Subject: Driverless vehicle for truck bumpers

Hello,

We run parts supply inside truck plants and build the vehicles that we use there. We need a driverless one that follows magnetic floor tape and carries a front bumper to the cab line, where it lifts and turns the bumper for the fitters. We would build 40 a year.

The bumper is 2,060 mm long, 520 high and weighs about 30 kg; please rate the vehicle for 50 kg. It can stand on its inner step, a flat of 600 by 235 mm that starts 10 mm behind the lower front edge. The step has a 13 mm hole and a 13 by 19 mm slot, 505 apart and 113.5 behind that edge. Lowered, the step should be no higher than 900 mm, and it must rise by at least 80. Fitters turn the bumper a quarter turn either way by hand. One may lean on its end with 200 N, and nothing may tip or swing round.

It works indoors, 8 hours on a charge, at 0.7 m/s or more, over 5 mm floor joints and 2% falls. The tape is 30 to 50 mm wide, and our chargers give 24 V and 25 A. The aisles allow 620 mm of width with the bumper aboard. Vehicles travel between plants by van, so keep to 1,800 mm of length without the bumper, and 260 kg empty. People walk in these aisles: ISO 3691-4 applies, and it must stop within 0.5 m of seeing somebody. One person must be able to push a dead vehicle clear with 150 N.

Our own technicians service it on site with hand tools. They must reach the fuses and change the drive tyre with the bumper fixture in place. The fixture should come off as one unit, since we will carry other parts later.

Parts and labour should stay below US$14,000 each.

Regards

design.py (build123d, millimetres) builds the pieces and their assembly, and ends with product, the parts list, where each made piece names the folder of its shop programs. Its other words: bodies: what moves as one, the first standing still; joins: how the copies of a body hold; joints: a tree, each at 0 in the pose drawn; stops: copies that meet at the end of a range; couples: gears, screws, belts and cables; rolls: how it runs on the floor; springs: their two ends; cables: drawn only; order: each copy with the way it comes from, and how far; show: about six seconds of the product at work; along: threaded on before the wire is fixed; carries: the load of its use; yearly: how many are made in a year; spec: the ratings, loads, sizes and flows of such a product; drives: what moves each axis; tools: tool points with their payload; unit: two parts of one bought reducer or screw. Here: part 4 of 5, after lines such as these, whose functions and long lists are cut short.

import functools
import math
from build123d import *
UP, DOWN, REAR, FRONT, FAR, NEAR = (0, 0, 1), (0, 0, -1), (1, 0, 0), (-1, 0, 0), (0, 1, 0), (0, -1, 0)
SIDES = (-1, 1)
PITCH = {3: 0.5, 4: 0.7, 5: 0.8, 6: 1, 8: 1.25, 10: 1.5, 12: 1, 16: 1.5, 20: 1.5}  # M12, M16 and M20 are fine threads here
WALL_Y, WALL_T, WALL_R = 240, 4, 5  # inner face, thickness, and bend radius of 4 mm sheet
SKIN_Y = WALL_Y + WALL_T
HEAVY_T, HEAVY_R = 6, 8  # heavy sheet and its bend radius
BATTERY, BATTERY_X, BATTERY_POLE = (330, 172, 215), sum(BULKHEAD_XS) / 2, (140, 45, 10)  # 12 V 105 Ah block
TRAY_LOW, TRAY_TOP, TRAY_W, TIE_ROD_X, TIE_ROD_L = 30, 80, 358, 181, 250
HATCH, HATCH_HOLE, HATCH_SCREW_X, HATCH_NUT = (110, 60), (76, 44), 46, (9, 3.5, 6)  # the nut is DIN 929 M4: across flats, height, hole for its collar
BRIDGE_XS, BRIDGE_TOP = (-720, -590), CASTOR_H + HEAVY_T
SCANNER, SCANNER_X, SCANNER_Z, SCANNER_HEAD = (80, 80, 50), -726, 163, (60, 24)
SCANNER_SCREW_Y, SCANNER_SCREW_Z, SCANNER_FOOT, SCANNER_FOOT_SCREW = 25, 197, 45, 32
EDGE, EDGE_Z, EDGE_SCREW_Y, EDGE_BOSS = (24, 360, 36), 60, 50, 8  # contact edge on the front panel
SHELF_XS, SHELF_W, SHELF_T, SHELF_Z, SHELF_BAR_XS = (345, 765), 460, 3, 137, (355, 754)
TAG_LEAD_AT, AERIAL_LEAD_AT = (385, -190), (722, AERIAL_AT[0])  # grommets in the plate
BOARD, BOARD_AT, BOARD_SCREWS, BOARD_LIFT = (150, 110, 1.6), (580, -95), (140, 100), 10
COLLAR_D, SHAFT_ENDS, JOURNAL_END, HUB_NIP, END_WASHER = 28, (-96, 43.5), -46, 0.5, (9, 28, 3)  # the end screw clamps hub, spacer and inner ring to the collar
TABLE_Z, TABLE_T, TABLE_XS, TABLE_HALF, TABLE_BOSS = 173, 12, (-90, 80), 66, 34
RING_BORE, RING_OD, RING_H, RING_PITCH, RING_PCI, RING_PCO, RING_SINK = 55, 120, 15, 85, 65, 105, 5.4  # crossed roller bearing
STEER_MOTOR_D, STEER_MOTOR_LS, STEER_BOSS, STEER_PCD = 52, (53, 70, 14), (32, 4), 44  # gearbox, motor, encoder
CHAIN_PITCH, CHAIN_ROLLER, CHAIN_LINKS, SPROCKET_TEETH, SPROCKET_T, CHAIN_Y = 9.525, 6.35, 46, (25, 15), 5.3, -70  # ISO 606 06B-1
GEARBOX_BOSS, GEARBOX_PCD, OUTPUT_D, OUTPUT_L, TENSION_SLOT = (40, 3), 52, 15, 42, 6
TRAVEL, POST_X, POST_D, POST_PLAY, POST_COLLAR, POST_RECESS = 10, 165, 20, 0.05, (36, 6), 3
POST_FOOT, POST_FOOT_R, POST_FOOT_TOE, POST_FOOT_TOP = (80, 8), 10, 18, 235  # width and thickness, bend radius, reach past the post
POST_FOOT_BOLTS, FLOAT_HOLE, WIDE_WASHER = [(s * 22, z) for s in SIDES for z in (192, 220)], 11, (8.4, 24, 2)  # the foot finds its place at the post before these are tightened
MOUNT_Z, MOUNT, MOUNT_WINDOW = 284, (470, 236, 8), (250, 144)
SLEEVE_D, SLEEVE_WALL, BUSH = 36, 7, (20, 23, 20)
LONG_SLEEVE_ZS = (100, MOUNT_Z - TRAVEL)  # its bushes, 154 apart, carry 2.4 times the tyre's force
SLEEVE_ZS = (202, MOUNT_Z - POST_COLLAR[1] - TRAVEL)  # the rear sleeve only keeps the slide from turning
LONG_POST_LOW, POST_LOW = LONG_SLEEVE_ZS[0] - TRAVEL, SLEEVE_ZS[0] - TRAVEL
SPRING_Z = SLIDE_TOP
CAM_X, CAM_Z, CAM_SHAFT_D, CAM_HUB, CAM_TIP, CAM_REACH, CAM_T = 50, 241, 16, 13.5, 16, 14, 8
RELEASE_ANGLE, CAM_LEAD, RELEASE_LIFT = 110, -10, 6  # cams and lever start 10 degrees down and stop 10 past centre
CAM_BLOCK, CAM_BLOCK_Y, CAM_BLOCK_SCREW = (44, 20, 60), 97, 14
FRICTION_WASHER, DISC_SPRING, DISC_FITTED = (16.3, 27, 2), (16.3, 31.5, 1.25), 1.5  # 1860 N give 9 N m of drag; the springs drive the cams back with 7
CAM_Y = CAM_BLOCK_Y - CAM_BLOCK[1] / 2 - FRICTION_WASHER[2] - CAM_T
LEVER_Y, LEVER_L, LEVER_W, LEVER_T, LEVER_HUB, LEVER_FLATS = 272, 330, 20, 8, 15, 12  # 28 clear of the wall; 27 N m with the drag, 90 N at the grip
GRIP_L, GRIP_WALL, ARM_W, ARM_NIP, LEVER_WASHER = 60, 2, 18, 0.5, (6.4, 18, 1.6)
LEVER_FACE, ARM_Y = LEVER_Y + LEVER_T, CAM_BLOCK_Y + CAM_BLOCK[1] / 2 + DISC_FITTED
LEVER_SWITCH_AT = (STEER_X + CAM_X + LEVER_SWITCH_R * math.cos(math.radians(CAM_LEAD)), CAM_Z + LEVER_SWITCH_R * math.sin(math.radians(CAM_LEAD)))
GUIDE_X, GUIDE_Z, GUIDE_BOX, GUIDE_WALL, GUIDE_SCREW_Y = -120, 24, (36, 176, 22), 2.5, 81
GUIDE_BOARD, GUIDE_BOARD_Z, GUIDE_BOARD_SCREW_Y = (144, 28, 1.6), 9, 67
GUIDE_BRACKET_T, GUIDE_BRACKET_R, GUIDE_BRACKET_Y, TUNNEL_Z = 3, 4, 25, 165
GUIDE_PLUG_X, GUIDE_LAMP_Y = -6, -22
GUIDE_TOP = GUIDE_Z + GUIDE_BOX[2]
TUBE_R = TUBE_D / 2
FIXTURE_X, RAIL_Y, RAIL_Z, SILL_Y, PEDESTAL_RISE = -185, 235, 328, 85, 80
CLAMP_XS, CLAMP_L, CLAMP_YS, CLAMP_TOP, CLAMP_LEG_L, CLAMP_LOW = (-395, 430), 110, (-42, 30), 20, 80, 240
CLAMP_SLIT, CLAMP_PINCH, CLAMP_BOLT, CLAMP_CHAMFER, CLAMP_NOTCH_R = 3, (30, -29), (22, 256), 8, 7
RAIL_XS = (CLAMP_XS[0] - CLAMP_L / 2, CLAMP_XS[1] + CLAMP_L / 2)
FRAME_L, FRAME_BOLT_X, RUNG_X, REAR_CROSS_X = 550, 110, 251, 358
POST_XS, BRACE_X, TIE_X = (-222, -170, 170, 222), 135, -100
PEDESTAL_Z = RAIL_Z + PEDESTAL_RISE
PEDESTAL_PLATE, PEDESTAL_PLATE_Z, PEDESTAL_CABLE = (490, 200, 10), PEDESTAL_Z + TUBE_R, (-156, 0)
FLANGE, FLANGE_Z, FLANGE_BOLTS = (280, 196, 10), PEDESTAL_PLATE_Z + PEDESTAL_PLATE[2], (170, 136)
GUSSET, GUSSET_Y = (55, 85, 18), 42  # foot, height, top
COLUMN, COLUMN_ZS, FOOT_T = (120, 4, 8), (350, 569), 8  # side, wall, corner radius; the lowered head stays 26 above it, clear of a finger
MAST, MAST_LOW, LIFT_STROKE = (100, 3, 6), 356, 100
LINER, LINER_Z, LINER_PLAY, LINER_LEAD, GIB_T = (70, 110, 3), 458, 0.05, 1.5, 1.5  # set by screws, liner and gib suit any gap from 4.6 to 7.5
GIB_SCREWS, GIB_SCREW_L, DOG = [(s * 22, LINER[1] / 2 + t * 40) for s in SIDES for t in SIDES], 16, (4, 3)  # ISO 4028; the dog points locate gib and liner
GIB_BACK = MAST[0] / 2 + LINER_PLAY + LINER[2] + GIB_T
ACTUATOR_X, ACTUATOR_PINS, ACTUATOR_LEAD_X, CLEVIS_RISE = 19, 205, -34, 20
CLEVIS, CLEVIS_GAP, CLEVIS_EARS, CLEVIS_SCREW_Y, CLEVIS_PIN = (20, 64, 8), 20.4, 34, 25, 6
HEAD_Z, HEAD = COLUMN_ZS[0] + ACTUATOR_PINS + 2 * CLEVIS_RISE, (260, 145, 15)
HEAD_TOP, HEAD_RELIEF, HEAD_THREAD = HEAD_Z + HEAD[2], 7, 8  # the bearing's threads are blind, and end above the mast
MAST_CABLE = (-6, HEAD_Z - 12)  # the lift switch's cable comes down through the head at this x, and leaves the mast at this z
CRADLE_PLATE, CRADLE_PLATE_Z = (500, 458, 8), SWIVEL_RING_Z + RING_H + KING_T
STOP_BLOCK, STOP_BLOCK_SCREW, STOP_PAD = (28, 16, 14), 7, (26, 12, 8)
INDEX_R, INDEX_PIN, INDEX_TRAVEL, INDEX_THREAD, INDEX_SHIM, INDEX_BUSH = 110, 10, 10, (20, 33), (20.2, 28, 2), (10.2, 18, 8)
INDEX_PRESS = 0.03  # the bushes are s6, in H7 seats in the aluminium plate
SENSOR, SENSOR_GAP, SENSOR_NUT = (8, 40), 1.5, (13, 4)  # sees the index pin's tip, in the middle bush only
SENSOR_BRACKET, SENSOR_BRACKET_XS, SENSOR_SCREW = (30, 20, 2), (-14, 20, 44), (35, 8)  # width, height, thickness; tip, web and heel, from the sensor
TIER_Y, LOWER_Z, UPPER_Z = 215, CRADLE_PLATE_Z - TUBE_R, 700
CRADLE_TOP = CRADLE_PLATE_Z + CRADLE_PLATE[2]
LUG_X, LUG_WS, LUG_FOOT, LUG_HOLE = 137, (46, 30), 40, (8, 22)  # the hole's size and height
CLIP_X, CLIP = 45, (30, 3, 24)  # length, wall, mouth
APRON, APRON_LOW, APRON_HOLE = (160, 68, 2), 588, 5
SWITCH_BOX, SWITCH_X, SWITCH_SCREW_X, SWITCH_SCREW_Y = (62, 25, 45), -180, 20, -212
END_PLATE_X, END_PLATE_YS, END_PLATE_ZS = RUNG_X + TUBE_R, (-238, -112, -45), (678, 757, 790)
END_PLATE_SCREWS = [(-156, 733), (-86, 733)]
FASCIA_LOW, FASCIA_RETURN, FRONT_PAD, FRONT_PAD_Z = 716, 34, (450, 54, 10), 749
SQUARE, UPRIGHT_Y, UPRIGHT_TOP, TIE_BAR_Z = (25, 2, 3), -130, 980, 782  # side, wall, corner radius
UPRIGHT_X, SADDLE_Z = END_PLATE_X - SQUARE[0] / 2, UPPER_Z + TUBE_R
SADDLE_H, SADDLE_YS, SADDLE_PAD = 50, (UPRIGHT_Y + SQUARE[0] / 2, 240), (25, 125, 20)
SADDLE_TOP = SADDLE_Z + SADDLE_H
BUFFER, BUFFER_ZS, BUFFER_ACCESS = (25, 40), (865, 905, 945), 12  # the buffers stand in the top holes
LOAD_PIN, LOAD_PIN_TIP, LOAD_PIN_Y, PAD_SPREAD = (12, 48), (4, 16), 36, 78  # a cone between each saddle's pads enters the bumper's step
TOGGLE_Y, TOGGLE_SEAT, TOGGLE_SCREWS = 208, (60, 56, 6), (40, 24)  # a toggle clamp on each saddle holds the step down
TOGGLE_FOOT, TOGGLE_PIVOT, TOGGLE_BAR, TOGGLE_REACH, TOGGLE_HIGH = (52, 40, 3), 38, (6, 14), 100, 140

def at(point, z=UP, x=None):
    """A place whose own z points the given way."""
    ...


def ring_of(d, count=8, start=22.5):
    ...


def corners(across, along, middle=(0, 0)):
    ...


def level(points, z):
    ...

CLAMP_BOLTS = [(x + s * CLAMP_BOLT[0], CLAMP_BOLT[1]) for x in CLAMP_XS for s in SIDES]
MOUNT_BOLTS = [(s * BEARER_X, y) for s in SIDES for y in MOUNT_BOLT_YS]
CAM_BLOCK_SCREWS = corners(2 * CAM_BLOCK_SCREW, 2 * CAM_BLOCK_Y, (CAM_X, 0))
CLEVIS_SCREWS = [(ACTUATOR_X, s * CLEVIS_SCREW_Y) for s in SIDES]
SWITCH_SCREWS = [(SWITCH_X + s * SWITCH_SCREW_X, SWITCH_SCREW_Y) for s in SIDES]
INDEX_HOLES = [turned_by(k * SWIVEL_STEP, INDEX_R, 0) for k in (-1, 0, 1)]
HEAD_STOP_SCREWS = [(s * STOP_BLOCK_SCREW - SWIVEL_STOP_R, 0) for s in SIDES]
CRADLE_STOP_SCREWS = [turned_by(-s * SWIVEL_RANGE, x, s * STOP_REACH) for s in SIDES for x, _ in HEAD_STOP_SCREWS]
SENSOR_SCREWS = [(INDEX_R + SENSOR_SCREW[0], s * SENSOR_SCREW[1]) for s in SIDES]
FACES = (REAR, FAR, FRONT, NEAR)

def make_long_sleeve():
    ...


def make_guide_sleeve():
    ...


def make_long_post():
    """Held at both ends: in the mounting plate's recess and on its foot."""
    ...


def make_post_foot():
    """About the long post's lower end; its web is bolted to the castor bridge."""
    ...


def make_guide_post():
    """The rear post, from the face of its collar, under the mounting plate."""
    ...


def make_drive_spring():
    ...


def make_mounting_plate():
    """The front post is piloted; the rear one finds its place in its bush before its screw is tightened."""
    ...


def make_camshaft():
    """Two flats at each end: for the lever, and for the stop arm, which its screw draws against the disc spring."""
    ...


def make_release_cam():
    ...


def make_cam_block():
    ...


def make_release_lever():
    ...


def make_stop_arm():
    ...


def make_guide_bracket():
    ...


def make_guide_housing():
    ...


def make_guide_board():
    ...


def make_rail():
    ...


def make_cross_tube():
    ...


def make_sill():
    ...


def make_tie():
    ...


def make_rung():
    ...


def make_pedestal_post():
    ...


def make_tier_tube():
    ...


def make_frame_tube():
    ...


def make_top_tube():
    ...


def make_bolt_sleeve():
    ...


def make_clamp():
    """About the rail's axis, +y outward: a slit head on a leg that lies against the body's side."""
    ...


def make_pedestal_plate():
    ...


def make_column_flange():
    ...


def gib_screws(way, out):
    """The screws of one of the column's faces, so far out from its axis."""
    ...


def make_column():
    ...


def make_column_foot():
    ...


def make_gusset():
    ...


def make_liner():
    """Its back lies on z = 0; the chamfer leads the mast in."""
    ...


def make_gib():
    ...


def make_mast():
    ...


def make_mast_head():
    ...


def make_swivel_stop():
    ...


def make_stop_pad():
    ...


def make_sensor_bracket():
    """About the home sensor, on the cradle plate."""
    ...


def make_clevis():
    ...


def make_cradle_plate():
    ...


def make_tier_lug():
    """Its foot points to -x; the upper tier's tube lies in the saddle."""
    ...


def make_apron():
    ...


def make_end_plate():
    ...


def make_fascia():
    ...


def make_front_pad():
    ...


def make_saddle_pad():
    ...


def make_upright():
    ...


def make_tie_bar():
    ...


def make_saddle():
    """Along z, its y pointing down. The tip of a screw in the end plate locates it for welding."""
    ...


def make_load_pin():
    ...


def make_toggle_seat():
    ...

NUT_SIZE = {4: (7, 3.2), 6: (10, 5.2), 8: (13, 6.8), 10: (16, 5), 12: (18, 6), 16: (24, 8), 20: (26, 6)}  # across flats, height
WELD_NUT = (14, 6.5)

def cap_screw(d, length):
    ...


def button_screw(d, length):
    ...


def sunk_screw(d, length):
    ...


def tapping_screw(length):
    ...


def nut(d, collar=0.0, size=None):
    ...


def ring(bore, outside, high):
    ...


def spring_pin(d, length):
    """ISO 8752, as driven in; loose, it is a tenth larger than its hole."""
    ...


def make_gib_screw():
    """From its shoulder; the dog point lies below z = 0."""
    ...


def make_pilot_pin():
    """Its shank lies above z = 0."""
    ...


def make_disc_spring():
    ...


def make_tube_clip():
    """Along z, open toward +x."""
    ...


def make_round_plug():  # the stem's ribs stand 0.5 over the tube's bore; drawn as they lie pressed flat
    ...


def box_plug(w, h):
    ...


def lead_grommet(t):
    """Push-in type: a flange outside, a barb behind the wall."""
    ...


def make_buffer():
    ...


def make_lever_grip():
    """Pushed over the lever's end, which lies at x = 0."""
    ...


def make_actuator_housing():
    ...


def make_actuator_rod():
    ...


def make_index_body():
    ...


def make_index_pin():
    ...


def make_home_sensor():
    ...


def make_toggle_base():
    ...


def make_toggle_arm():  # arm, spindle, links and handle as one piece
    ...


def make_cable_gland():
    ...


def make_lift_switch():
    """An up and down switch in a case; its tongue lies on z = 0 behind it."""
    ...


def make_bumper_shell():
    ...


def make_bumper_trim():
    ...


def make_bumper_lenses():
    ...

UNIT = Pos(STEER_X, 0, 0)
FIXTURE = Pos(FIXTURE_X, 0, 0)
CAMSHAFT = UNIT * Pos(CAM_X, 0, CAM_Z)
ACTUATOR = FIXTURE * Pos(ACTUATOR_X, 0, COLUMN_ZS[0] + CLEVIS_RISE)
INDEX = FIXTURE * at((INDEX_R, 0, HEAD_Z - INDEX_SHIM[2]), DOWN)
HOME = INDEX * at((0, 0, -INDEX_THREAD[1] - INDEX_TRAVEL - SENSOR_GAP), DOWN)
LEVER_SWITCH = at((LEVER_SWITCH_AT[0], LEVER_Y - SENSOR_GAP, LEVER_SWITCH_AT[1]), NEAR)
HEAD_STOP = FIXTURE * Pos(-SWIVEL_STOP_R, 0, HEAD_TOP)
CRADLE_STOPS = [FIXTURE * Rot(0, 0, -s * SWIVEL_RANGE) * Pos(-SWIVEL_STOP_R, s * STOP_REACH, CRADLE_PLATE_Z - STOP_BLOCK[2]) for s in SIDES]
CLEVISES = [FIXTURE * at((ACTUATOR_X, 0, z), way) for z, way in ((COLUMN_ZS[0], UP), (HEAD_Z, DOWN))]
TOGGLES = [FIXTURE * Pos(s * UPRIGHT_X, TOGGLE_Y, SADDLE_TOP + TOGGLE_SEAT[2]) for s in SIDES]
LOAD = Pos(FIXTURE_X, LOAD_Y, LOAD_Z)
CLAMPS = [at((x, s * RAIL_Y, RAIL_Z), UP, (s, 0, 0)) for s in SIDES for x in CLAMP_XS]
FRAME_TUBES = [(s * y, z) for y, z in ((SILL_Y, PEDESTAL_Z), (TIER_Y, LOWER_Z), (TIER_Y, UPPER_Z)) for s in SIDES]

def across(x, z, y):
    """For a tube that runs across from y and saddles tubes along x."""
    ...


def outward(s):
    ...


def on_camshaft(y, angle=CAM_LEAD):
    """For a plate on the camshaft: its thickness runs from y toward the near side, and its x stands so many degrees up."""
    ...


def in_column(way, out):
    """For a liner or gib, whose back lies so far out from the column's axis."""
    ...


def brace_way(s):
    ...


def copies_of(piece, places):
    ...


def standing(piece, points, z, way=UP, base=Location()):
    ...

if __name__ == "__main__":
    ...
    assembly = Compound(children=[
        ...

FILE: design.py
        UNIT * Pos(-POST_X, 0, LONG_SLEEVE_ZS[0]) * make_long_sleeve(),  # Long sleeve-1
        UNIT * Pos(POST_X, 0, SLEEVE_ZS[0]) * make_guide_sleeve(),  # Guide sleeve-1
        *[UNIT * Pos(x, 0, z) * ring(*BUSH) for x, z in ((POST_X, SLEEVE_ZS[0]), (-POST_X, LONG_SLEEVE_ZS[0]), (-POST_X, LONG_SLEEVE_ZS[1] - BUSH[2]))],  # Guide bush
        *standing(make_drive_spring(), [(s * POST_X, 0) for s in SIDES], SPRING_Z, base=UNIT),  # Drive spring
        UNIT * Pos(-POST_X, 0, LONG_POST_LOW) * make_long_post(),  # Long post-1
        UNIT * Pos(POST_X, 0, MOUNT_Z) * make_guide_post(),  # Guide post-1
        UNIT * Pos(-POST_X, 0, LONG_POST_LOW) * make_post_foot(),  # Post foot-1
        *[at((BRIDGE_XS[1] - HEAVY_T, y, z), FRONT) * ring(*WIDE_WASHER) for y, z in POST_FOOT_BOLTS],  # Post washer
        *[at((BRIDGE_XS[1] - HEAVY_T - WIDE_WASHER[2], y, z), FRONT) * cap_screw(8, 16) for y, z in POST_FOOT_BOLTS],  # Post foot bolt
        UNIT * at((-POST_X, 0, LONG_POST_LOW - POST_FOOT[1]), DOWN) * ring(*WIDE_WASHER),  # Post washer-5
        UNIT * at((POST_X, 0, POST_LOW), DOWN) * ring(*END_WASHER),  # Droop washer-1
        UNIT * at((POST_X, 0, POST_LOW - END_WASHER[2]), DOWN) * button_screw(8, 20),  # Post screw-1
        UNIT * Pos(-POST_X, 0, MOUNT_Z + MOUNT[2]) * button_screw(8, 20),  # Post screw-2
        UNIT * at((-POST_X, 0, LONG_POST_LOW - POST_FOOT[1] - WIDE_WASHER[2]), DOWN) * cap_screw(8, 25),  # Post foot screw-1
        UNIT * Pos(POST_X, 0, MOUNT_Z + MOUNT[2]) * button_screw(10, 25),  # Collar screw-1
        UNIT * Pos(0, 0, MOUNT_Z) * make_mounting_plate(),  # Mounting plate-1
        *standing(button_screw(10, 20), MOUNT_BOLTS, MOUNT_Z + MOUNT[2], base=UNIT),  # Mounting bolt
        on_camshaft(0) * at((0, 0, 0), DOWN, FAR) * make_camshaft(),  # Camshaft-1
        *copies_of(make_release_cam(), [on_camshaft(-CAM_Y), on_camshaft(CAM_Y + CAM_T)]),  # Release cam
        on_camshaft(-CAM_Y - CAM_T) * ring(*FRICTION_WASHER),  # Friction washer-1
        on_camshaft(DISC_FITTED - ARM_Y) * make_disc_spring(),  # Disc spring-1
        on_camshaft(-ARM_Y, -RELEASE_ANGLE / 2) * make_stop_arm(),  # Stop arm-1
        *copies_of(make_cam_block(), [UNIT * at((CAM_X, s * CAM_BLOCK_Y, MOUNT_Z), UP, (s, 0, 0)) for s in SIDES]),  # Cam block
        *standing(cap_screw(6, 20), CAM_BLOCK_SCREWS, MOUNT_Z + MOUNT[2], base=UNIT),  # Cam block screw
        on_camshaft(LEVER_FACE) * make_release_lever(),  # Release lever-1
        on_camshaft(LEVER_FACE) * Pos(LEVER_L, 0, LEVER_T / 2) * make_lever_grip(),  # Lever grip-1
        LEVER_SWITCH * make_home_sensor(),  # Lever switch-1
        at((LEVER_SWITCH_AT[0], SKIN_Y, LEVER_SWITCH_AT[1]), FAR) * nut(8, size=SENSOR_NUT),  # Lever switch nut-1
        *[CAMSHAFT * at((0, s * y, 0), outward(s)) * ring(*LEVER_WASHER) for s, y in zip(SIDES, (ARM_Y + LEVER_T, LEVER_FACE))],  # Lever washer
        *[CAMSHAFT * at((0, s * (y + LEVER_WASHER[2]), 0), outward(s)) * button_screw(6, 12) for s, y in zip(SIDES, (ARM_Y + LEVER_T, LEVER_FACE))],  # Lever screw
        UNIT * make_guide_bracket(),  # Guide bracket-1
        *[UNIT * at((TABLE_XS[0] - GUIDE_BRACKET_T, s * GUIDE_BRACKET_Y, TABLE_Z + TABLE_T / 2), FRONT) * cap_screw(5, 10) for s in SIDES],  # Guide bracket screw
        UNIT * Pos(GUIDE_X, 0, GUIDE_Z) * make_guide_housing(),  # Guide housing-1
        UNIT * at((GUIDE_X, 0, GUIDE_Z + GUIDE_BOARD_Z), UP, FAR) * make_guide_board(),  # Guide board-1
        *standing(tapping_screw(9.5), [(GUIDE_X, s * GUIDE_BOARD_SCREW_Y) for s in SIDES], GUIDE_Z + GUIDE_BOARD_Z + GUIDE_BOARD[2], base=UNIT),  # Guide board screw
        *standing(tapping_screw(13), [(GUIDE_X, s * GUIDE_SCREW_Y) for s in SIDES], GUIDE_TOP + GUIDE_BRACKET_T, base=UNIT),  # Guide housing screw

        *standing(make_rail(), [(RAIL_XS[0], s * RAIL_Y) for s in SIDES], RAIL_Z),  # Rail
        *copies_of(make_cross_tube(), [across(x, RAIL_Z, -RAIL_Y) for x in (FIXTURE_X + RUNG_X, REAR_CROSS_X)]),  # Cross tube
        *copies_of(make_sill(), [FIXTURE * at((-FRAME_L / 2, s * SILL_Y, RAIL_Z), FAR) for s in SIDES]),  # Sill
        *copies_of(make_tie(), [FIXTURE * across(TIE_X, RAIL_Z, y) for y in (-RAIL_Y, SILL_Y)]),  # Tie
        *copies_of(make_rung(), [FIXTURE * across(x, z, -SILL_Y) for x, z in ((-RUNG_X, RAIL_Z), (TIE_X, RAIL_Z), (-RUNG_X, PEDESTAL_Z), (RUNG_X, PEDESTAL_Z))]),  # Rung
        *copies_of(make_rung(), [FIXTURE * at((t * BRACE_X, s * RAIL_Y, RAIL_Z), REAR, brace_way(s)) for s in SIDES for t in SIDES]),  # Brace
        *copies_of(make_pedestal_post(), [FIXTURE * at((x, s * SILL_Y, RAIL_Z), REAR, UP) for s in SIDES for x in POST_XS] + [FIXTURE * at((RUNG_X, 0, RAIL_Z), FAR, UP)]),  # Pedestal post
        *copies_of(make_frame_tube(), [FIXTURE * Pos(-FRAME_L / 2, y, z) for y, z in FRAME_TUBES[:4]]),  # Frame tube
        *copies_of(make_top_tube(), [FIXTURE * Pos(-FRAME_L / 2, y, z) for y, z in FRAME_TUBES[4:]]),  # Top tube
        *copies_of(make_bolt_sleeve(), [FIXTURE * Pos(s * FRAME_BOLT_X, y, z) for y, z in FRAME_TUBES[:4] for s in SIDES]),  # Bolt sleeve
        *copies_of(make_tier_tube(), [FIXTURE * across(s * RUNG_X, z, -TIER_Y) for z in (LOWER_Z, UPPER_Z) for s in SIDES]),  # Tier tube
        *copies_of(make_round_plug(), [FIXTURE * at((s * FRAME_L / 2, y, z), (s, 0, 0)) for y, z in FRAME_TUBES for s in SIDES]
                   + [at((x, s * RAIL_Y, RAIL_Z), way) for s in SIDES for x, way in zip(RAIL_XS, (FRONT, REAR))] + [FIXTURE * at((-FRAME_L / 2, s * SILL_Y, RAIL_Z), FRONT) for s in SIDES]),  # Tube plug
        *copies_of(make_clamp(), CLAMPS),  # Clamp
        *[place * Pos(s * CLAMP_PINCH[0], CLAMP_PINCH[1], CLAMP_TOP) * cap_screw(8, 35) for place in CLAMPS for s in SIDES],  # Pinch screw
        *[at((x, s * (RAIL_Y + CLAMP_YS[1]), z), outward(s)) * button_screw(8, 35) for s in SIDES for x, z in CLAMP_BOLTS],  # Clamp bolt
        FIXTURE * Pos(0, 0, PEDESTAL_PLATE_Z) * make_pedestal_plate(),  # Pedestal plate-1
        FIXTURE * Pos(*PEDESTAL_CABLE, FLANGE_Z) * make_cable_gland(),  # Cable gland-1
        *standing(cap_screw(6, 50), corners(2 * FRAME_BOLT_X, 2 * SILL_Y), FLANGE_Z, base=FIXTURE),  # Frame bolt
        *standing(cap_screw(6, 50), corners(2 * FRAME_BOLT_X, 2 * TIER_Y), LOWER_Z - TUBE_R, DOWN, FIXTURE),  # Frame bolt
        *standing(nut(6, 1.8), corners(2 * FRAME_BOLT_X, 2 * SILL_Y), PEDESTAL_Z - TUBE_R, DOWN, FIXTURE),  # Frame nut
        *standing(nut(6, 1.8), corners(2 * FRAME_BOLT_X, 2 * TIER_Y), CRADLE_TOP + WALL_T, base=FIXTURE),  # Frame nut
        FIXTURE * Pos(0, 0, FLANGE_Z) * make_column_flange(),  # Column flange-1
        *standing(cap_screw(10, 20), corners(*FLANGE_BOLTS), FLANGE_Z + FLANGE[2], base=FIXTURE),  # Flange bolt
        FIXTURE * Pos(0, 0, COLUMN_ZS[0]) * make_column(),  # Column-1
        FIXTURE * Pos(0, 0, COLUMN_ZS[0] - FOOT_T) * make_column_foot(),  # Column foot-1
        *copies_of(make_gusset(), [FIXTURE * at((s * COLUMN[0] / 2, t * GUSSET_Y + s * WALL_T / 2, FLANGE_Z + FLANGE[2]), outward(-s), (s, 0, 0)) for s in SIDES for t in SIDES]),  # Gusset
        *copies_of(make_liner(), [in_column(way, GIB_BACK - GIB_T) for way in FACES]),  # Liner
        *copies_of(make_gib(), [in_column(way, GIB_BACK) for way in FACES]),  # Gib
        *copies_of(make_gib_screw(), [FIXTURE * at(p, way) for way in FACES for p in gib_screws(way, GIB_BACK)]),  # Gib screw
        *copies_of(nut(6, size=(10, 3)), [FIXTURE * at(p, way) for way in FACES for p in gib_screws(way, COLUMN[0] / 2)]),  # Gib nut
        ACTUATOR * make_actuator_housing(),  # Actuator housing-1
        ACTUATOR * make_actuator_rod(),  # Actuator rod-1
        *copies_of(make_clevis(), CLEVISES),  # Clevis
        *copies_of(make_pilot_pin(), CLEVISES),  # Pilot pin
        *[ACTUATOR * at((0, -16, z), FAR, UP) * spring_pin(CLEVIS_PIN, 32) for z in (0, ACTUATOR_PINS)],  # Clevis pin
        *standing(cap_screw(6, 16), CLEVIS_SCREWS, COLUMN_ZS[0] - FOOT_T, DOWN, FIXTURE),  # Foot screw
        *standing(sunk_screw(6, 16), CLEVIS_SCREWS, HEAD_TOP - HEAD_RELIEF, base=FIXTURE),  # Head screw
        FIXTURE * Pos(0, 0, MAST_LOW) * make_mast(),  # Mast-1
        *copies_of(lead_grommet(MAST[1]), [UNIT * Pos(GUIDE_X + GUIDE_PLUG_X, 0, GUIDE_TOP), UNIT * at((TABLE_XS[0], 0, TUNNEL_Z), FRONT),
                                           FIXTURE * at((MAST[1] - MAST[0] / 2, 0, MAST_CABLE[1]), FRONT), *(Pos(*p, SHELF_Z) for p in (TAG_LEAD_AT, AERIAL_LEAD_AT))]),  # Lead grommet
        *copies_of(lead_grommet(FOOT_T), [FIXTURE * at((ACTUATOR_X + ACTUATOR_LEAD_X, 0, COLUMN_ZS[0]), DOWN), FIXTURE * Pos(MAST_CABLE[0], 0, HEAD_Z)]),  # Plate grommet
        FIXTURE * Pos(0, 0, HEAD_Z) * make_mast_head(),  # Mast head-1
        *copies_of(make_swivel_stop(), [HEAD_STOP, *CRADLE_STOPS]),  # Swivel stop
        *copies_of(make_stop_pad(), [HEAD_STOP * at((0, s * STOP_BLOCK[1] / 2, STOP_BLOCK[2] - STOP_PAD[1] / 2), outward(s)) for s in SIDES]),  # Stop pad
        *standing(cap_screw(6, 25), HEAD_STOP_SCREWS, HEAD_Z, DOWN, FIXTURE),  # Head stop screw
        *standing(cap_screw(6, 20), CRADLE_STOP_SCREWS, CRADLE_TOP, base=FIXTURE),  # Cradle stop screw
        INDEX * make_index_body(),  # Index body-1
        INDEX * make_index_pin(),  # Index pin-1
        FIXTURE * at((INDEX_R, 0, HEAD_Z), DOWN) * ring(*INDEX_SHIM),  # Index shim-1
        *standing(ring(INDEX_BUSH[0], INDEX_BUSH[1] + INDEX_PRESS, INDEX_BUSH[2]), INDEX_HOLES, CRADLE_PLATE_Z, base=FIXTURE),  # Index bush
        FIXTURE * Pos(INDEX_R, 0, CRADLE_TOP) * make_sensor_bracket(),  # Sensor bracket-1
        *standing(cap_screw(4, 10), SENSOR_SCREWS, CRADLE_TOP + SENSOR_BRACKET[2], base=FIXTURE),  # Sensor screw
        HOME * make_home_sensor(),  # Home sensor-1
        *[FIXTURE * Pos(INDEX_R, 0, CRADLE_TOP + SENSOR_BRACKET[1] + z) * nut(8, size=SENSOR_NUT) for z in (-SENSOR_NUT[1], SENSOR_BRACKET[2])],  # Sensor nut
        FIXTURE * Pos(0, 0, CRADLE_PLATE_Z) * make_cradle_plate(),  # Cradle plate-1
        *standing(cap_screw(5, 25), ring_of(RING_PCI), CRADLE_TOP, base=FIXTURE),  # Cradle screw
        *copies_of(make_tier_lug(), [FIXTURE * at((s * LUG_X, t * TIER_Y, CRADLE_TOP), UP, (s, 0, 0)) for t in SIDES for s in SIDES]),  # Tier lug
        FIXTURE * at((0, -TIER_Y - TUBE_R, APRON_LOW + APRON[1] / 2), NEAR) * make_apron(),  # Apron-1
        FIXTURE * Pos(SWITCH_X, -CRADLE_PLATE[1] / 2, CRADLE_TOP) * make_lift_switch(),  # Lift switch-1
        *standing(cap_screw(4, 10), SWITCH_SCREWS, CRADLE_TOP + 3, base=FIXTURE),  # Switch screw
        *copies_of(make_end_plate(), [FIXTURE * at((x, 0, 0), REAR) for x in (-END_PLATE_X - WALL_T, END_PLATE_X)]),  # End plate
        *[FIXTURE * at((s * (END_PLATE_X + WALL_T), y, z), (s, 0, 0)) * button_screw(6, 8) for s in SIDES for y, z in END_PLATE_SCREWS],  # End plate screw
        *copies_of(make_tube_clip(), [FIXTURE * at((s * CLIP_X, -TIER_Y, UPPER_Z), REAR, UP) for s in SIDES]),  # Tube clip
        FIXTURE * make_fascia(),  # Fascia-1
        FIXTURE * at((0, -TIER_Y - TUBE_R, FRONT_PAD_Z), NEAR) * make_front_pad(),  # Front pad-1
        *standing(make_upright(), [(s * UPRIGHT_X, UPRIGHT_Y) for s in SIDES], SADDLE_Z, base=FIXTURE),  # Upright
        FIXTURE * at((SQUARE[0] / 2 - UPRIGHT_X, UPRIGHT_Y, TIE_BAR_Z), REAR) * make_tie_bar(),  # Tie bar-1
        *copies_of(make_saddle(), [FIXTURE * at((s * UPRIGHT_X, SADDLE_YS[0], SADDLE_Z + SADDLE_H / 2), FAR) for s in SIDES]),  # Saddle
        *standing(make_saddle_pad(), corners(2 * UPRIGHT_X, 2 * PAD_SPREAD, (0, LOAD_PIN_Y)), SADDLE_TOP, base=FIXTURE),  # Saddle pad
        *standing(make_load_pin(), [(s * UPRIGHT_X, LOAD_PIN_Y) for s in SIDES], SADDLE_TOP, base=FIXTURE),  # Load pin
        *copies_of(make_toggle_seat(), [place * Pos(0, 0, -TOGGLE_SEAT[2]) for place in TOGGLES]),  # Toggle seat
        *copies_of(make_toggle_base(), TOGGLES),  # Toggle base
        *copies_of(make_toggle_arm(), TOGGLES),  # Toggle arm
        *[place * Pos(x, y, TOGGLE_FOOT[2]) * cap_screw(6, 10) for place in TOGGLES for x, y in corners(*TOGGLE_SCREWS)],  # Toggle screw
        *standing(box_plug(SQUARE[0], SQUARE[0]), [(s * UPRIGHT_X, UPRIGHT_Y) for s in SIDES], UPRIGHT_TOP, base=FIXTURE),  # Upright plug
        *copies_of(box_plug(SQUARE[0], SADDLE_H), [FIXTURE * at((s * UPRIGHT_X, SADDLE_YS[1], SADDLE_Z + SADDLE_H / 2), FAR) for s in SIDES]),  # Saddle plug
        *copies_of(make_buffer(), [FIXTURE * at((s * UPRIGHT_X, SADDLE_YS[0], BUFFER_ZS[-1]), FAR) for s in SIDES]),  # Buffer
        *[FIXTURE * at((s * UPRIGHT_X, SADDLE_YS[0] - SQUARE[1], BUFFER_ZS[-1]), NEAR) * button_screw(6, 8) for s in SIDES],  # Buffer screw
        LOAD * make_bumper_shell(),  # Bumper shell-1
        LOAD * make_bumper_trim(),  # Bumper trim-1
        LOAD * make_bumper_lenses(),  # Bumper lenses-1
    ])


# ---------------------------------------------------------------- product

YELLOW, BLACK, GREY, BRIGHT, RED = "#e6ae22 paint", "#1e1c22 plastic", "#8d8a8c paint", "stainless steel", "#8e4048 rubber"
S235, STAINLESS, C45, ALUMINIUM, ACETAL = "mild steel S235", "stainless steel 304", "steel C45", "aluminium 6061-T6", "acetal (POM)"


def some(name, *numbers):
    return [f"{name}-{n}" for n in numbers]


def run(name, last, first=1):
    return some(name, *range(first, last + 1))


def one(*names):
    return [f"{name}-1" for name in names]


def made(material, finish, *names, **more):
    return {name: {"folder": name.lower().replace(" ", "_"), "material": material, "finish": finish, **more} for name in names}


def bought(spec, finish, material, grams, threads=None, **more):
    return {"bought": spec, "finish": finish, "material": material, "grams": grams, **({"threads": threads} if threads else {}), **more}


def threads(d, points, depth, way=DOWN, male=False, pitch=None):
    return [{"male": male, "d": d, "pitch": pitch or PITCH[d], "from": list(p), "to": [a + depth * b for a, b in zip(p, way)]} for p in points]


ORIGIN = [(0, 0, 0)]
BARREL = threads(22, ORIGIN, 14, male=True, pitch=1.5)
BLOCK_THREAD = threads(22, ORIGIN, 13, pitch=1.5)
SOCKET_THREAD = threads(20, ORIGIN, 10, male=True, pitch=1.5)
CASTOR = "swivel castor, top plate 100 x 85, 125 x 37 polyurethane, 200 kg"
REAR_WHEEL = "polyurethane wheel 125 x 50, bore 20, ball-bearing, cast iron, 500 kg"
DRIVE_WHEEL = "polyurethane drive wheel 150 x 50, antistatic tread to EN 12527, bore 25, keyway 8"
WHEEL_BEARING = "sealed ball bearing 6204-2RS, 20 x 47 x 14, greased for life"
TRACTION_UNIT = "dc motor 24 V 160 W 3000 rpm with planetary gearbox 18:1, spring-applied brake 4 N m and encoder"
STEERING_UNIT = "planetary gear motor 52 mm, 24 V 2.2 A, 60 rpm, 5 N m, encoder"
SLEWING_RING = "bolted crossed roller bearing 55 x 120 x 15, static 29.5 kN"
LIFT_UNIT = "electric linear actuator 24 V 2.5 A, 1500 N, 10 mm/s, stroke 100, self-locking, with end switches and end-position signal"
INDEX_UNIT = "index plunger M20x1.5, pin 10, travel 10, with rest position"
TOGGLE_UNIT = "vertical toggle clamp, 2 kN, flanged base, rubber-tipped spindle, locks past centre"
STOP_UNIT = "emergency stop button 22 mm, 56 mm head, twist release"
BATTERY_UNIT = "sealed lead-acid battery 12 V 105 Ah"
SCANNER_UNIT = "safety laser scanner 24 V 6 W, range 3 m, four switchable field sets"
BUMPER = "truck front bumper with lamps, the customer's workpiece"

# Screws in tapped holes and set screws go in with thread locker; the nuts of shaken or loaded bolts have nylon inserts.
PIECES = {
    **made(S235, YELLOW, "Near wall", "Far wall", "Bulkhead", "Battery tray", "Battery stop", "Castor bridge", "Front panel", "Rear panel", "Bearer", "Deck bar", "Ledge", "Front cover", "Battery cover", "Rear cover", "Fuse hatch"),
    **made(S235, "#b8963c zinc steel", "Hitch", "Hitch pin"),
    **made(S235, "zinc steel", "Axle tube", "Axle ring", "Axle cap", "Battery bar", "Scanner bracket", "Electrics plate", "Cheek", "Turntable", "Motor plate", "Slide plate", "Release hook", "Mounting plate",
           "Long sleeve", "Guide sleeve", "Post foot", "Camshaft", "Release cam", "Release lever", "Stop arm", "Clevis", "Mast", "Mast head", "Swivel stop"),
    **made(S235, GREY, "Column", "Column flange", "Column foot", "Gusset"),
    **made(S235, "#302e30 paint", "Pedestal plate"),
    **made(C45, "blackened steel", "Rear axle", "Wheel spacer", "King ring", "Steering gear"),
    **made(C45, "ground steel", "Wheel shaft", "Steering pinion", "Guide post", "Long post"),
    **made("spring steel", "blackened steel", "Drive spring", "Gib"),
    **made(STAINLESS, BRIGHT, "Rail", "Cross tube", "Sill", "Tie", "Rung", "Pedestal post", "Frame tube", "Top tube", "Bolt sleeve", "Tier tube", "Tier lug", "Apron", "End plate", "Fascia", "Upright", "Tie bar", "Saddle",
           "Load pin", "Toggle seat"),
    "Brace": {"folder": "rung", "material": STAINLESS, "finish": BRIGHT},
    **made(ALUMINIUM, "#24222c paint", "Clamp", "Cradle plate"),
    **made("aluminium 5052-H32", "#d8d4d6 paint", "Control plate"),
    **made("aluminium 5052-H32", "aluminium", "Type plate", "Release plate", "Guide bracket", "Sensor bracket"),
    **made("brass C360", "brass", "Cam block"),
    **made(ACETAL, BLACK, "Rear strip", "Front strip", "Corner strip"),
    **made(ACETAL, "white plastic", "Liner"),
    **made("rubber NBR", RED, "Front pad", "Saddle pad", "Stop pad"),
    **made("PA12", "dark grey plastic", "Guide housing", "Chain guard", "Cable strap", "Cable duct"),
    **made("FR4", "green", "Controller board", "Guide board"),
    **{name: {"bought": spec} for name, spec in {
        "Earth bolt": "ISO7380 M8x16", "Hitch bolt": "ISO4762 M8x20", "Panel lock nut": "ISO7040 M8", "Aerial nut": "ISO4035 M10x0.75", "Control plate screw": "ISO7380 M4x12",
        "Control plate nut": "ISO10511 M4", "Battery nut": "ISO7040 M8", "Strap screw": "ISO4762 M4x10", "Duct screw": "ISO4762 M4x10", "Cheek dowel": "ISO2338 6x16",
        "Castor washer": "ISO7089 M8", "Castor bolt": "ISO4762 M8x20", "Castor nut": "ISO7040 M8", "Axle screw": "ISO10642 M8x20", "Tie rod": f"ROD M8x{TIE_ROD_L}", "Tie rod nut": "ISO4032 M8",
        "Scanner screw": "ISO4762 M5x10", "Edge screw": "ISO7380 M5x12", "Tag reader screw": "ISO4762 M4x35", "Electrics plate screw": "ISO7380 M4x10", "Rail screw": "ISO7380 M4x6",
        "Device screw": "ISO4762 M4x8", "Guard screw": "ISO4762 M4x8", "Board screw": "ISO4762 M3x6", "Cheek screw": "ISO4762 M8x30",
        "Motor plate screw": "ISO4762 M8x20", "Gearbox screw": "ISO4762 M5x16", "Sprocket screw": "ISO4026 M5x8", "Steering motor screw": "ISO10642 M5x20",
        "Pinion screw": "ISO4026 M4x8", "Outer ring screw": "ISO4762 M5x16", "Gear screw": "ISO4762 M5x35", "Limit switch nut": "ISO4035 M12x1", "Post screw": "ISO7380 M8x20",
        "Mounting bolt": "ISO7380 M10x20", "Cam block screw": "ISO4762 M6x20", "Lever screw": "ISO7380 M6x12", "Collar screw": "ISO7380 M10x25", "Guide bracket screw": "ISO4762 M5x10",
        "Guide board screw": "TAPPING 2.9x9.5", "Guide housing screw": "TAPPING 2.9x13", "Clamp bolt": "ISO7380 M8x35", "Frame bolt": "ISO4762 M6x50", "Frame nut": "ISO7040 M6",
        "Flange bolt": "ISO4762 M10x20", "Gib nut": "ISO4035 M6", "Post foot bolt": "ISO4762 M8x16", "Post foot screw": "ISO4762 M8x25", "Foot screw": "ISO4762 M6x16", "Head screw": "ISO10642 M6x16",
        "Cradle screw": "ISO4762 M5x25", "Switch screw": "ISO4762 M4x10", "Buffer screw": "ISO7380 M6x8", "End plate screw": "ISO7380 M6x8", "Toggle screw": "ISO4762 M6x10",
        "Head stop screw": "ISO4762 M6x25", "Cradle stop screw": "ISO4762 M6x20", "Sensor screw": "ISO4762 M4x10", "Sensor nut": "ISO4035 M8x1", "Lever switch nut": "ISO4035 M8x1"}.items()},
    "Cover screw": {"bought": "ISO7380 M4x8", "finish": YELLOW},
    "Strip screw": {"bought": "ISO7380 M4x10", "finish": "blackened steel"},
    "Pinch screw": {"bought": "ISO4762 M8x35", "finish": "blackened steel"},
    "Weld nut": bought("hexagon weld nut M8, DIN 929", "steel", S235, 5, threads(8, ORIGIN, WELD_NUT[1], UP)),
    "Hatch nut": bought("hexagon weld nut M4, DIN 929", "steel", S235, 2, threads(4, ORIGIN, HATCH_NUT[1], UP)),
    **{name: bought(f"slotted spring pin ISO 8752 {size}, heavy duty", "oiled spring steel", "spring steel", grams) for name, size, grams in (("Steering stop", "8 x 20", 5), ("Clevis pin", "6 x 32", 4))},
    "Shaft screw": bought("socket cap screw M8 x 20 with locking patch, DIN 267-28", "zinc steel", "steel", 13, threads(8, ORIGIN, 20, male=True)),
    "Lever grip": bought("push-on grip for flat bar 20 x 8", "red rubber", "rubber", 10),
    "Gib screw": bought("set screw with dog point ISO 4028 M6 x 16", "zinc steel", "steel", 3, threads(6, ORIGIN, GIB_SCREW_L - DOG[1], UP, male=True)),
    "Pilot pin": bought("conical locating pin 10 x 12, shank 6 r6", "steel", "hardened steel", 7),
    "Friction washer": bought("friction washer 16.3 x 27 x 2", "brown plastic", "resin-bonded fibre", 2),
    "Disc spring": bought("disc spring DIN 2093 B, 31.5 x 16.3 x 1.25, free height 2.15, 1910 N", "blackened steel", "spring steel", 6),
    "Strip sleeve": bought("steel spacer 8.4 x 16 x 6", "zinc steel", "steel", 7),
    "Index shim": bought("support washer DIN 988, 20 x 28 x 2", "steel", "spring steel", 5),
    "Index bush": bought("hardened index bush 10.2 x 18 s6 x 8", "ground steel", "hardened steel", 11),
    "Tube clip": bought("snap-on clip for 28 mm tube, 30 long", BLACK, "PA6", 7),
    "Toggle base": bought(TOGGLE_UNIT, "zinc steel", "steel", 120),
    "Toggle arm": bought(TOGGLE_UNIT, "zinc steel", "steel", 230),
    **dict.fromkeys(("Shaft washer", "Droop washer"), bought("thick washer 9 x 28 x 3, DIN 440", "zinc steel", "steel", 13)),
    **dict.fromkeys(("Socket nut", "Lamp nut"), bought("lock nut M20 x 1.5", BLACK, "PA6", 3, threads(20, ORIGIN, NUT_SIZE[20][1], UP, pitch=1.5))),
    "Board standoff": bought("hexagon standoff M3 x 10, male and female", "brass", "brass", 2, threads(3, ORIGIN, 6, male=True) + threads(3, [(0, 0, BOARD_LIFT)], 7)),
    "Post washer": bought("large washer M8, ISO 7093", "zinc steel", "steel", 6),

    "Lever washer": bought("large washer M6, ISO 7093", "zinc steel", "steel", 3),
    "Wheel key": bought("parallel key 8 x 7 x 40, DIN 6885 A", "steel", C45, 17),
    "Sprocket key": bought("parallel key 6 x 6 x 20, DIN 6885 A", "steel", C45, 5),
    "Guide bush": bought("wrapped composite bush 20 x 23 x 20, PTFE-lined, dry-running", "grey steel", "steel and PTFE", 15),
    "Grommet": bought("rubber grommet for a 40 mm hole, 4 mm panel", "black rubber", "rubber", 8),
    "Bridge grommet": bought("rubber grommet for a 40 mm hole, 6 mm panel", "black rubber", "rubber", 9),
    "Lead grommet": bought("push-in rubber grommet for a 10 mm hole, 3 mm panel", "black rubber", "rubber", 1),
    "Plate grommet": bought("push-in rubber grommet for a 10 mm hole, 8 mm panel", "black rubber", "rubber", 1),
    "Cable gland": bought("cable gland M16 x 1.5, cable 4.5 to 10 mm, nylon", BLACK, "PA6", 7, threads(16, ORIGIN, 8, male=True)),
    "Tube plug": bought("ribbed tube end plug for tube dia. 28 x 1.5", BLACK, "LDPE", 4),
    "Upright plug": bought("tube end plug for tube 25 x 25 x 2", "grey plastic", "LDPE", 4),
    "Saddle plug": bought("tube end plug for tube 50 x 25 x 2", BLACK, "LDPE", 7),
    "Buffer": bought("rubber buffer 25 x 40, female M6", "black rubber", "rubber", 32, threads(6, ORIGIN, 8, UP)),
    "Castor plate": bought(CASTOR, "zinc steel", "zinc steel", 304),
    "Castor fork": bought(CASTOR, "zinc steel", "zinc steel", 430),
    "Castor wheel": bought(CASTOR, "grey plastic", "polyurethane", 358),
    "Rear wheel centre": bought(REAR_WHEEL, "grey paint", "cast iron", 1325),
    "Rear tyre": bought(REAR_WHEEL, "#34302e plastic", "polyurethane", 217),
    "Rear wheel bearings": bought(REAR_WHEEL, "steel", "bearing steel", 246),
    "Drive wheel hub": bought(DRIVE_WHEEL, "steel", "steel", 2200),
    "Drive tyre": bought(DRIVE_WHEEL, "#d9772b plastic", "polyurethane", 310),
    "Wheel bearing inner": bought(WHEEL_BEARING, "steel", "bearing steel", 36),
    "Wheel bearing outer": bought(WHEEL_BEARING, "steel", "bearing steel", 70),
    "Traction gearbox": bought(TRACTION_UNIT, "steel", "steel", 950, threads(5, level(ring_of(GEARBOX_PCD, 4, 45), 0), 12)),
    "Traction output": bought(TRACTION_UNIT, "steel", "steel", 100),
    "Traction motor": bought(TRACTION_UNIT, "black paint", "steel", 1600),
    "Traction rotor": bought(TRACTION_UNIT, "copper", "steel and copper", 900),
    "Traction brake": bought(TRACTION_UNIT, "zinc steel", "steel", 820),
    "Traction encoder": bought(TRACTION_UNIT, BLACK, "PA6", 50),
    "Wheel sprocket": bought("sprocket 06B-1, 25 teeth, bore 20, keyway 6", "blackened steel", C45, 510, threads(5, [(28.5, 0, 12)], 16, FRONT)),
    "Motor sprocket": bought("sprocket 06B-1, 15 teeth, bore 15, keyway 5", "blackened steel", C45, 160, threads(5, [(17, 0, 12)], 7.5, FRONT)),
    "Chain": bought(f"roller chain 06B-1, simplex, {CHAIN_LINKS} pitches", "grey steel", "steel", 180),
    "Steering gearbox": bought(STEERING_UNIT, "steel", "steel and zinc", 640, threads(5, level(ring_of(STEER_PCD, 4, 45), 0), 10)),
    "Steering motor": bought(STEERING_UNIT, "black paint", "steel", 680),
    "Steering output": bought(STEERING_UNIT, "steel", C45, 50),
    "Slewing outer ring": bought(SLEWING_RING, "ground steel", "bearing steel", 631),
    "Slewing inner ring": bought(SLEWING_RING, "ground steel", "bearing steel", 369, threads(5, level(ring_of(RING_PCI), RING_H), RING_H)),
    "Limit switch": bought("inductive proximity switch M12 x 1, 24 V, 4 mm, NPN open collector", "nickel", "brass", 22, threads(12, ORIGIN, 30, UP, male=True)),
    "Actuator housing": bought(LIFT_UNIT, "aluminium", "aluminium and zinc", 723),
    "Actuator rod": bought(LIFT_UNIT, "chrome", "stainless steel", 277),
    "Index body": bought(INDEX_UNIT, "blackened steel", "steel", 61, threads(INDEX_THREAD[0], ORIGIN, INDEX_THREAD[1], male=True)),
    "Index pin": bought(INDEX_UNIT, BLACK, "hardened steel", 61),
    **dict.fromkeys(("Home sensor", "Lever switch"),
                    bought("inductive safety switch M8 x 1, 24 V, 2 mm, two PNP outputs", "nickel", "stainless steel", 14, threads(SENSOR[0], ORIGIN, SENSOR[1] - 6, UP, male=True, pitch=1))),
    "Battery": bought(BATTERY_UNIT, "dark grey plastic", "ABS and lead", 27400),
    "Battery poles": bought(BATTERY_UNIT, "brass", "brass", 40, threads(8, [(s * BATTERY_POLE[0], BATTERY_POLE[1], BATTERY[2]) for s in SIDES], BATTERY_POLE[2], UP)),
    "Pole cap": bought("battery terminal: ring lug, M8 bolt and insulating boot", BLACK, "copper and PVC", 18, threads(8, ORIGIN, 8, male=True)),
    "Pole fuse": bought("battery terminal with 50 A cube fuse, M8 bolt and insulating boot", "red plastic", "copper and PVC", 60, threads(8, ORIGIN, 8, male=True)),
    "Scanner": bought(SCANNER_UNIT, "yellow paint", "aluminium", 680, threads(5, [(SCANNER[0] / 2, s * SCANNER_SCREW_Y, SCANNER_SCREW_Z - SCANNER_Z) for s in SIDES], 9, FRONT)),
    "Scanner head": bought(SCANNER_UNIT, "black plastic", "PC", 120),
    "Contact edge": bought("safety contact edge 360 mm, 24 V", "black rubber", "EPDM on aluminium", 260, threads(5, [(0, s * EDGE_SCREW_Y, 0) for s in SIDES], 10, FRONT)),
    "Tag reader": bought("RFID floor tag reader 24 V 1.5 W, TTL serial", "blue plastic", "PBT", 160),
    "Mounting rail": bought("top-hat rail 35 x 7.5, EN 60715", "zinc steel", "steel", 125),
    "Fuse holder": bought("three-pole rail fuse holder 10 x 38 with fuses 10 A, 30 A and 32 A", "white plastic", "PA6", 190),
    "Battery guard": bought("rail low-voltage disconnect 24 V 20 A, off below 22 V, remote on input", "blue plastic", "PA6", 140),
    "Contactor": bought("two-pole rail contactor 32 A dc, coil 24 V 4 W, mirror contact", "grey plastic", "PA6", 380),
    "Terminal block": bought("rail distribution terminals 32 A", "grey plastic", "PA6", 110),
    "Safety relay": bought("configurable safety relay 24 V 4 W, 20 inputs, 4 outputs with delay, contactor monitoring, manual or automatic restart by input", "yellow plastic", "PA6", 360),
    "Radio": bought("rail radio modem 2.4 GHz, 24 V 3 W, TTL serial", "dark grey plastic", "ABS", 180),
    "Traction drive": bought("four-quadrant dc motor drive 24 V, 12 A, 25 A peak, TTL inputs, precharge, safe stop SS1", "aluminium", "aluminium", 420),
    "Horn": bought("warning horn 24 V 1 W", BLACK, "ABS", 45),
    "Key switch": bought("key switch head 22 mm, 2 positions", "chrome", "zinc", 45, BARREL),
    "Ready lamp": bought("pilot lamp head 22 mm, LED 24 V", "#9db5ad plastic", "PC", 18, BARREL),
    "Mode switch": bought("selector switch head 22 mm, 2 positions", BLACK, "PA6", 22, BARREL),
    "Push button": bought("push button head 22 mm, momentary", BLACK, "PA6", 18, BARREL),
    "Stop body": bought(STOP_UNIT, "#f0a030 plastic", "PA6", 24, BARREL),
    "Stop head": bought(STOP_UNIT, "#e2492f plastic", "PA6", 26),
    "Contact block": bought("mounting collar with contact or lamp blocks for a 22 mm control, 24 V 3 A", "grey plastic", "PA6", 34, BLOCK_THREAD),
    "Isolator knob": bought("isolator knob 22 mm", "red plastic", "PA6", 30, BARREL),
    "Isolator": bought("rotary isolator switch 32 A, 22 mm mounting", "grey plastic", "PA6", 90, BLOCK_THREAD),
    "Pendant socket": bought("circular panel socket M20, 8 poles, keyed", "#3a2a20 plastic", "PA6", 18, SOCKET_THREAD),
    "Charging socket": bought("circular panel socket M20, 2 poles 30 A and 2 pilot contacts, keyed", BLACK, "PA6", 22, SOCKET_THREAD),
    "Socket cap": bought("push-on cap for an M20 socket", "black rubber", "rubber", 2),
    "Deck socket": bought("circular panel socket M20, 12 poles 5 A, keyed", BLACK, "PA6", 18, SOCKET_THREAD + threads(22, [(0, 0, 5)], 6, UP, male=True, pitch=1)),
    "Deck plug": bought("circular cable plug, 12 poles 5 A, keyed, with coupling ring and two-hole cord grip", BLACK, "PA6", 22, threads(22, [(0, 0, 5)], 6, UP, pitch=1)),
    "Marker lamp": bought("LED marker lamp M20 x 1.5, 24 V 0.5 W", "#6e140c plastic", "PC", 8, threads(20, ORIGIN, 16, male=True, pitch=1.5)),
    "Aerial socket": bought("bulkhead aerial socket 2.4 GHz", "nickel", "brass", 12, threads(10, ORIGIN, 14, male=True, pitch=0.75) + threads(8, [(0, 0, 6)], 7, UP, male=True, pitch=0.75)),
    "Aerial": bought("right-angle whip aerial 2.4 GHz, screw-on", BLACK, "TPE and brass", 30, threads(8, [(0, 0, 6)], 8, UP, pitch=0.75)),
    "Lift switch": bought("two-button control station 24 V, up and down, with through terminals", BLACK, "ABS", 90),
    "Bumper shell": bought(BUMPER, "#e4e2e6 paint", "glass-filled polyester", 19000, prop=True),
    "Bumper trim": bought(BUMPER, "#302e34 plastic", "PP", 8000, prop=True),
    "Bumper lenses": bought(BUMPER, "#a9a6a8 plastic", "glass", 3000, prop=True),
}

BODIES = {
    "frame": [],
    "slide": one("Slide plate", "Steering gear", "King ring", "Slewing inner ring") + run("Gear screw", 8) + run("Limit switch", 2) + run("Limit switch nut", 2) + run("Release hook", 2)
    + one("Long sleeve", "Guide sleeve") + run("Guide bush", 3),
    "carrier": one("Turntable", "Steering stop", "Motor plate", "Traction gearbox", "Traction motor", "Traction brake", "Traction encoder", "Chain", "Steering gearbox", "Steering motor",
                   "Slewing outer ring", "Guide bracket", "Guide housing", "Guide board") + run("Cheek", 2) + run("Wheel bearing outer", 2) + run("Cheek screw", 4) + run("Motor plate screw", 4)
    + run("Gearbox screw", 4) + run("Steering motor screw", 4) + run("Outer ring screw", 8) + run("Guide bracket screw", 2) + run("Guide board screw", 2) + run("Guide housing screw", 2)
    + run("Lead grommet", 2) + one("Chain guard", "Cable duct") + run("Guard screw", 2) + run("Duct screw", 4) + run("Cheek dowel", 4),
    "drive wheel": one("Wheel shaft", "Drive wheel hub", "Drive tyre", "Wheel key", "Sprocket key", "Wheel spacer", "Shaft washer", "Shaft screw", "Wheel sprocket", "Sprocket screw") + run("Wheel bearing inner", 2),
    "traction output": one("Traction output", "Motor sprocket") + ["Sprocket screw-2"],
    "traction rotor": one("Traction rotor"),
    "pinion": one("Steering output", "Steering pinion", "Pinion screw"),
    "release": one("Camshaft", "Release lever", "Lever grip", "Stop arm", "Disc spring") + run("Release cam", 2) + run("Lever washer", 2) + run("Lever screw", 2),
    **{f"{side} castor": some("Castor fork", n) for n, side in enumerate(("near", "far"), 1)},
    **{f"{side} castor wheel": some("Castor wheel", n) for n, side in enumerate(("near", "far"), 1)},
    **{f"{side} rear wheel": some("Rear wheel centre", n) + some("Rear tyre", n) for n, side in enumerate(("near", "far"), 1)},
    "mast": one("Mast", "Mast head", "Actuator rod", "Swivel stop", "Index body", "Index shim") + ["Clevis-2", "Clevis pin-2", "Pilot pin-2", "Slewing outer ring-2", "Lead grommet-3", "Plate grommet-2"]
    + run("Head screw", 2) + run("Stop pad", 2) + run("Head stop screw", 2) + run("Outer ring screw", 16, 9),
    "index pin": one("Index pin"),
    "cradle": one("Cradle plate", "Apron", "Lift switch", "Fascia", "Front pad", "Tie bar", "Bumper shell", "Bumper trim", "Bumper lenses") + ["Slewing inner ring-2", "King ring-2"]
    + run("Cradle screw", 8) + run("Frame tube", 4, 3) + run("Top tube", 2) + run("Bolt sleeve", 8, 5) + run("Tier tube", 4) + run("Tube plug", 12, 5) + run("Frame bolt", 8, 5) + run("Frame nut", 8, 5) + run("Tier lug", 4)
    + one("Sensor bracket", "Home sensor") + run("Index bush", 3) + run("Swivel stop", 3, 2) + run("Cradle stop screw", 4) + run("Saddle pad", 4) + run("End plate screw", 4) + run("Toggle screw", 8)
    + [copy for name in ("Switch screw", "End plate", "Upright", "Saddle", "Upright plug", "Saddle plug", "Buffer", "Buffer screw", "Sensor screw", "Sensor nut", "Tube clip", "Load pin", "Toggle seat", "Toggle base")
       for copy in run(name, 2)],
    **{f"{end} toggle": some("Toggle arm", n) for n, end in enumerate(("front", "rear"), 1)},
    "stop head": one("Stop head"),
    "front stop head": ["Stop head-2"],
    "hitch pin": one("Hitch pin"),
}


def joined(how, firsts, seconds):
    """Each of the first copies to each of the second."""
    return [[a, b, how] for a in firsts for b in seconds]


def paired(how, firsts, seconds):
    return [[a, b, how] for a, b in zip(firsts, seconds)]


WALLS = one("Near wall", "Far wall")
CROSS_MEMBERS = run("Bulkhead", 2) + one("Castor bridge", "Front panel", "Rear panel") + run("Bearer", 2) + run("Deck bar", 3)
JOINS = [
    # Chassis, drive unit and column: MAG fillet welds; the battery stops on their outer sides only, the cams on their inner sides, ledges and sleeves from below
    *joined("weld", CROSS_MEMBERS, WALLS), *joined("weld", one("Battery tray"), run("Bulkhead", 2) + run("Battery stop", 2)), ["Bearer-1", "Castor bridge-1", "weld"], ["Bearer-2", "Bulkhead-1", "weld"],
    *joined("weld", run("Weld nut", 4), WALLS[:1]), *joined("weld", run("Weld nut", 8, 5), WALLS[1:]), *joined("weld", run("Hatch nut", 4), one("Battery cover")),
    *paired("weld", run("Ledge", 2), WALLS), *joined("weld", run("Release hook", 2) + one("Long sleeve", "Guide sleeve"), one("Slide plate")), *joined("weld", run("Release cam", 2), one("Camshaft")),
    *joined("weld", one("Column flange", "Column foot"), one("Column")), *joined("weld", run("Gusset", 4), one("Column", "Column flange")), ["Mast-1", "Mast head-1", "weld"],
    # Stainless frames: TIG welds, dressed flush at the bolt sleeves
    *paired("weld", run("Bolt sleeve", 8), some("Frame tube", 1, 1, 2, 2, 3, 3, 4, 4)),
    *joined("weld", run("Cross tube", 2), run("Rail", 2)), *joined("weld", run("Sill", 2), one("Cross tube")), *joined("weld", run("Rung", 2), run("Sill", 2)),
    *paired("weld", run("Tie", 2), run("Sill", 2)), *paired("weld", run("Tie", 2), run("Rail", 2)), *joined("weld", some("Rung", 3, 4), run("Frame tube", 2)),
    *joined("weld", run("Pedestal post", 4), one("Sill", "Frame tube")), *joined("weld", run("Pedestal post", 8, 5), ["Sill-2", "Frame tube-2"]), *joined("weld", ["Pedestal post-9"], ["Cross tube-1", "Rung-4"]),
    *joined("weld", run("Brace", 2), one("Rail", "Frame tube")), *joined("weld", run("Brace", 4, 3), ["Rail-2", "Frame tube-2"]),
    *joined("weld", run("Tier tube", 2), some("Frame tube", 3, 4)), *joined("weld", some("Tier tube", 3, 4), run("Top tube", 2)), ["Apron-1", "Frame tube-3", "weld"],
    *paired("weld", run("Tier lug", 4), some("Top tube", 1, 1, 2, 2)), *joined("weld", run("End plate", 2), one("Top tube", "Fascia")), *paired("weld", run("End plate", 2), run("Upright", 2)),
    *joined("weld", run("Upright", 2), one("Tie bar")), *paired("weld", run("Saddle", 2), run("Upright", 2)), *paired("weld", run("Saddle", 2), some("Tier tube", 3, 4)),
    *paired("weld", run("Load pin", 2) + run("Toggle seat", 2), some("Saddle", 1, 2, 1, 2)),
    *paired("press", run("Tube plug", 18), some("Frame tube", 1, 1, 2, 2, 3, 3, 4, 4) + some("Top tube", 1, 1, 2, 2) + some("Rail", 1, 1, 2, 2) + run("Sill", 2)),
    *paired("press", run("Upright plug", 2), run("Upright", 2)), *paired("press", run("Saddle plug", 2), run("Saddle", 2)), *joined("snap", run("Tube clip", 2), one("Top tube")),
    *paired("snap", run("Grommet", 4) + run("Bridge grommet", 2), some("Bulkhead", 1, 1, 2, 2) + some("Castor bridge", 1, 1)),
    *paired("snap", run("Lead grommet", 5), some("Guide bracket", 1, 1) + one("Mast") + some("Electrics plate", 1, 1)), *paired("snap", run("Plate grommet", 2), one("Column foot", "Mast head")),
    *joined("press", run("Wheel bearing inner", 2), one("Wheel shaft")), *joined("press", run("Cheek dowel", 4), one("Turntable")),
    *paired("press", run("Guide bush", 3), one("Guide sleeve") + some("Long sleeve", 1, 1)), ["Lever grip-1", "Release lever-1", "press"], ["Socket cap-1", "Charging socket-1", "press"],
    ["Steering stop-1", "Turntable-1", "press"], *paired("press", run("Clevis pin", 2) + run("Pilot pin", 2), some("Clevis", 1, 2, 1, 2)), *joined("press", run("Index bush", 3), one("Cradle plate")),
    *paired("clamp", run("Clamp", 4), some("Rail", 1, 1, 2, 2)), *joined("snap", one("Fuse holder", "Terminal block", "Safety relay", "Battery guard", "Radio") + run("Contactor", 2), one("Mounting rail")),
    ["Type plate-1", "Near wall-1", "glue"], ["Release plate-1", "Far wall-1", "glue"], ["Front pad-1", "Fascia-1", "glue"], *paired("glue", run("Saddle pad", 4), some("Saddle", 1, 1, 2, 2)), *joined("glue", run("Stop pad", 2), one("Swivel stop")),
    *joined("rests", one("Bumper shell"), run("Saddle pad", 4)),
]


def point(place, x=0, y=0, z=0):
    return [round(v, 2) for v in (place * Pos(x, y, z)).position]


def joint(name, kind, on, moves, place, axis, travel=None, **more):
    return {"name": name, "type": kind, "on": on, "moves": moves, "at": point(place), "axis": list(axis), **({"range": list(travel)} if travel else {}), **more}
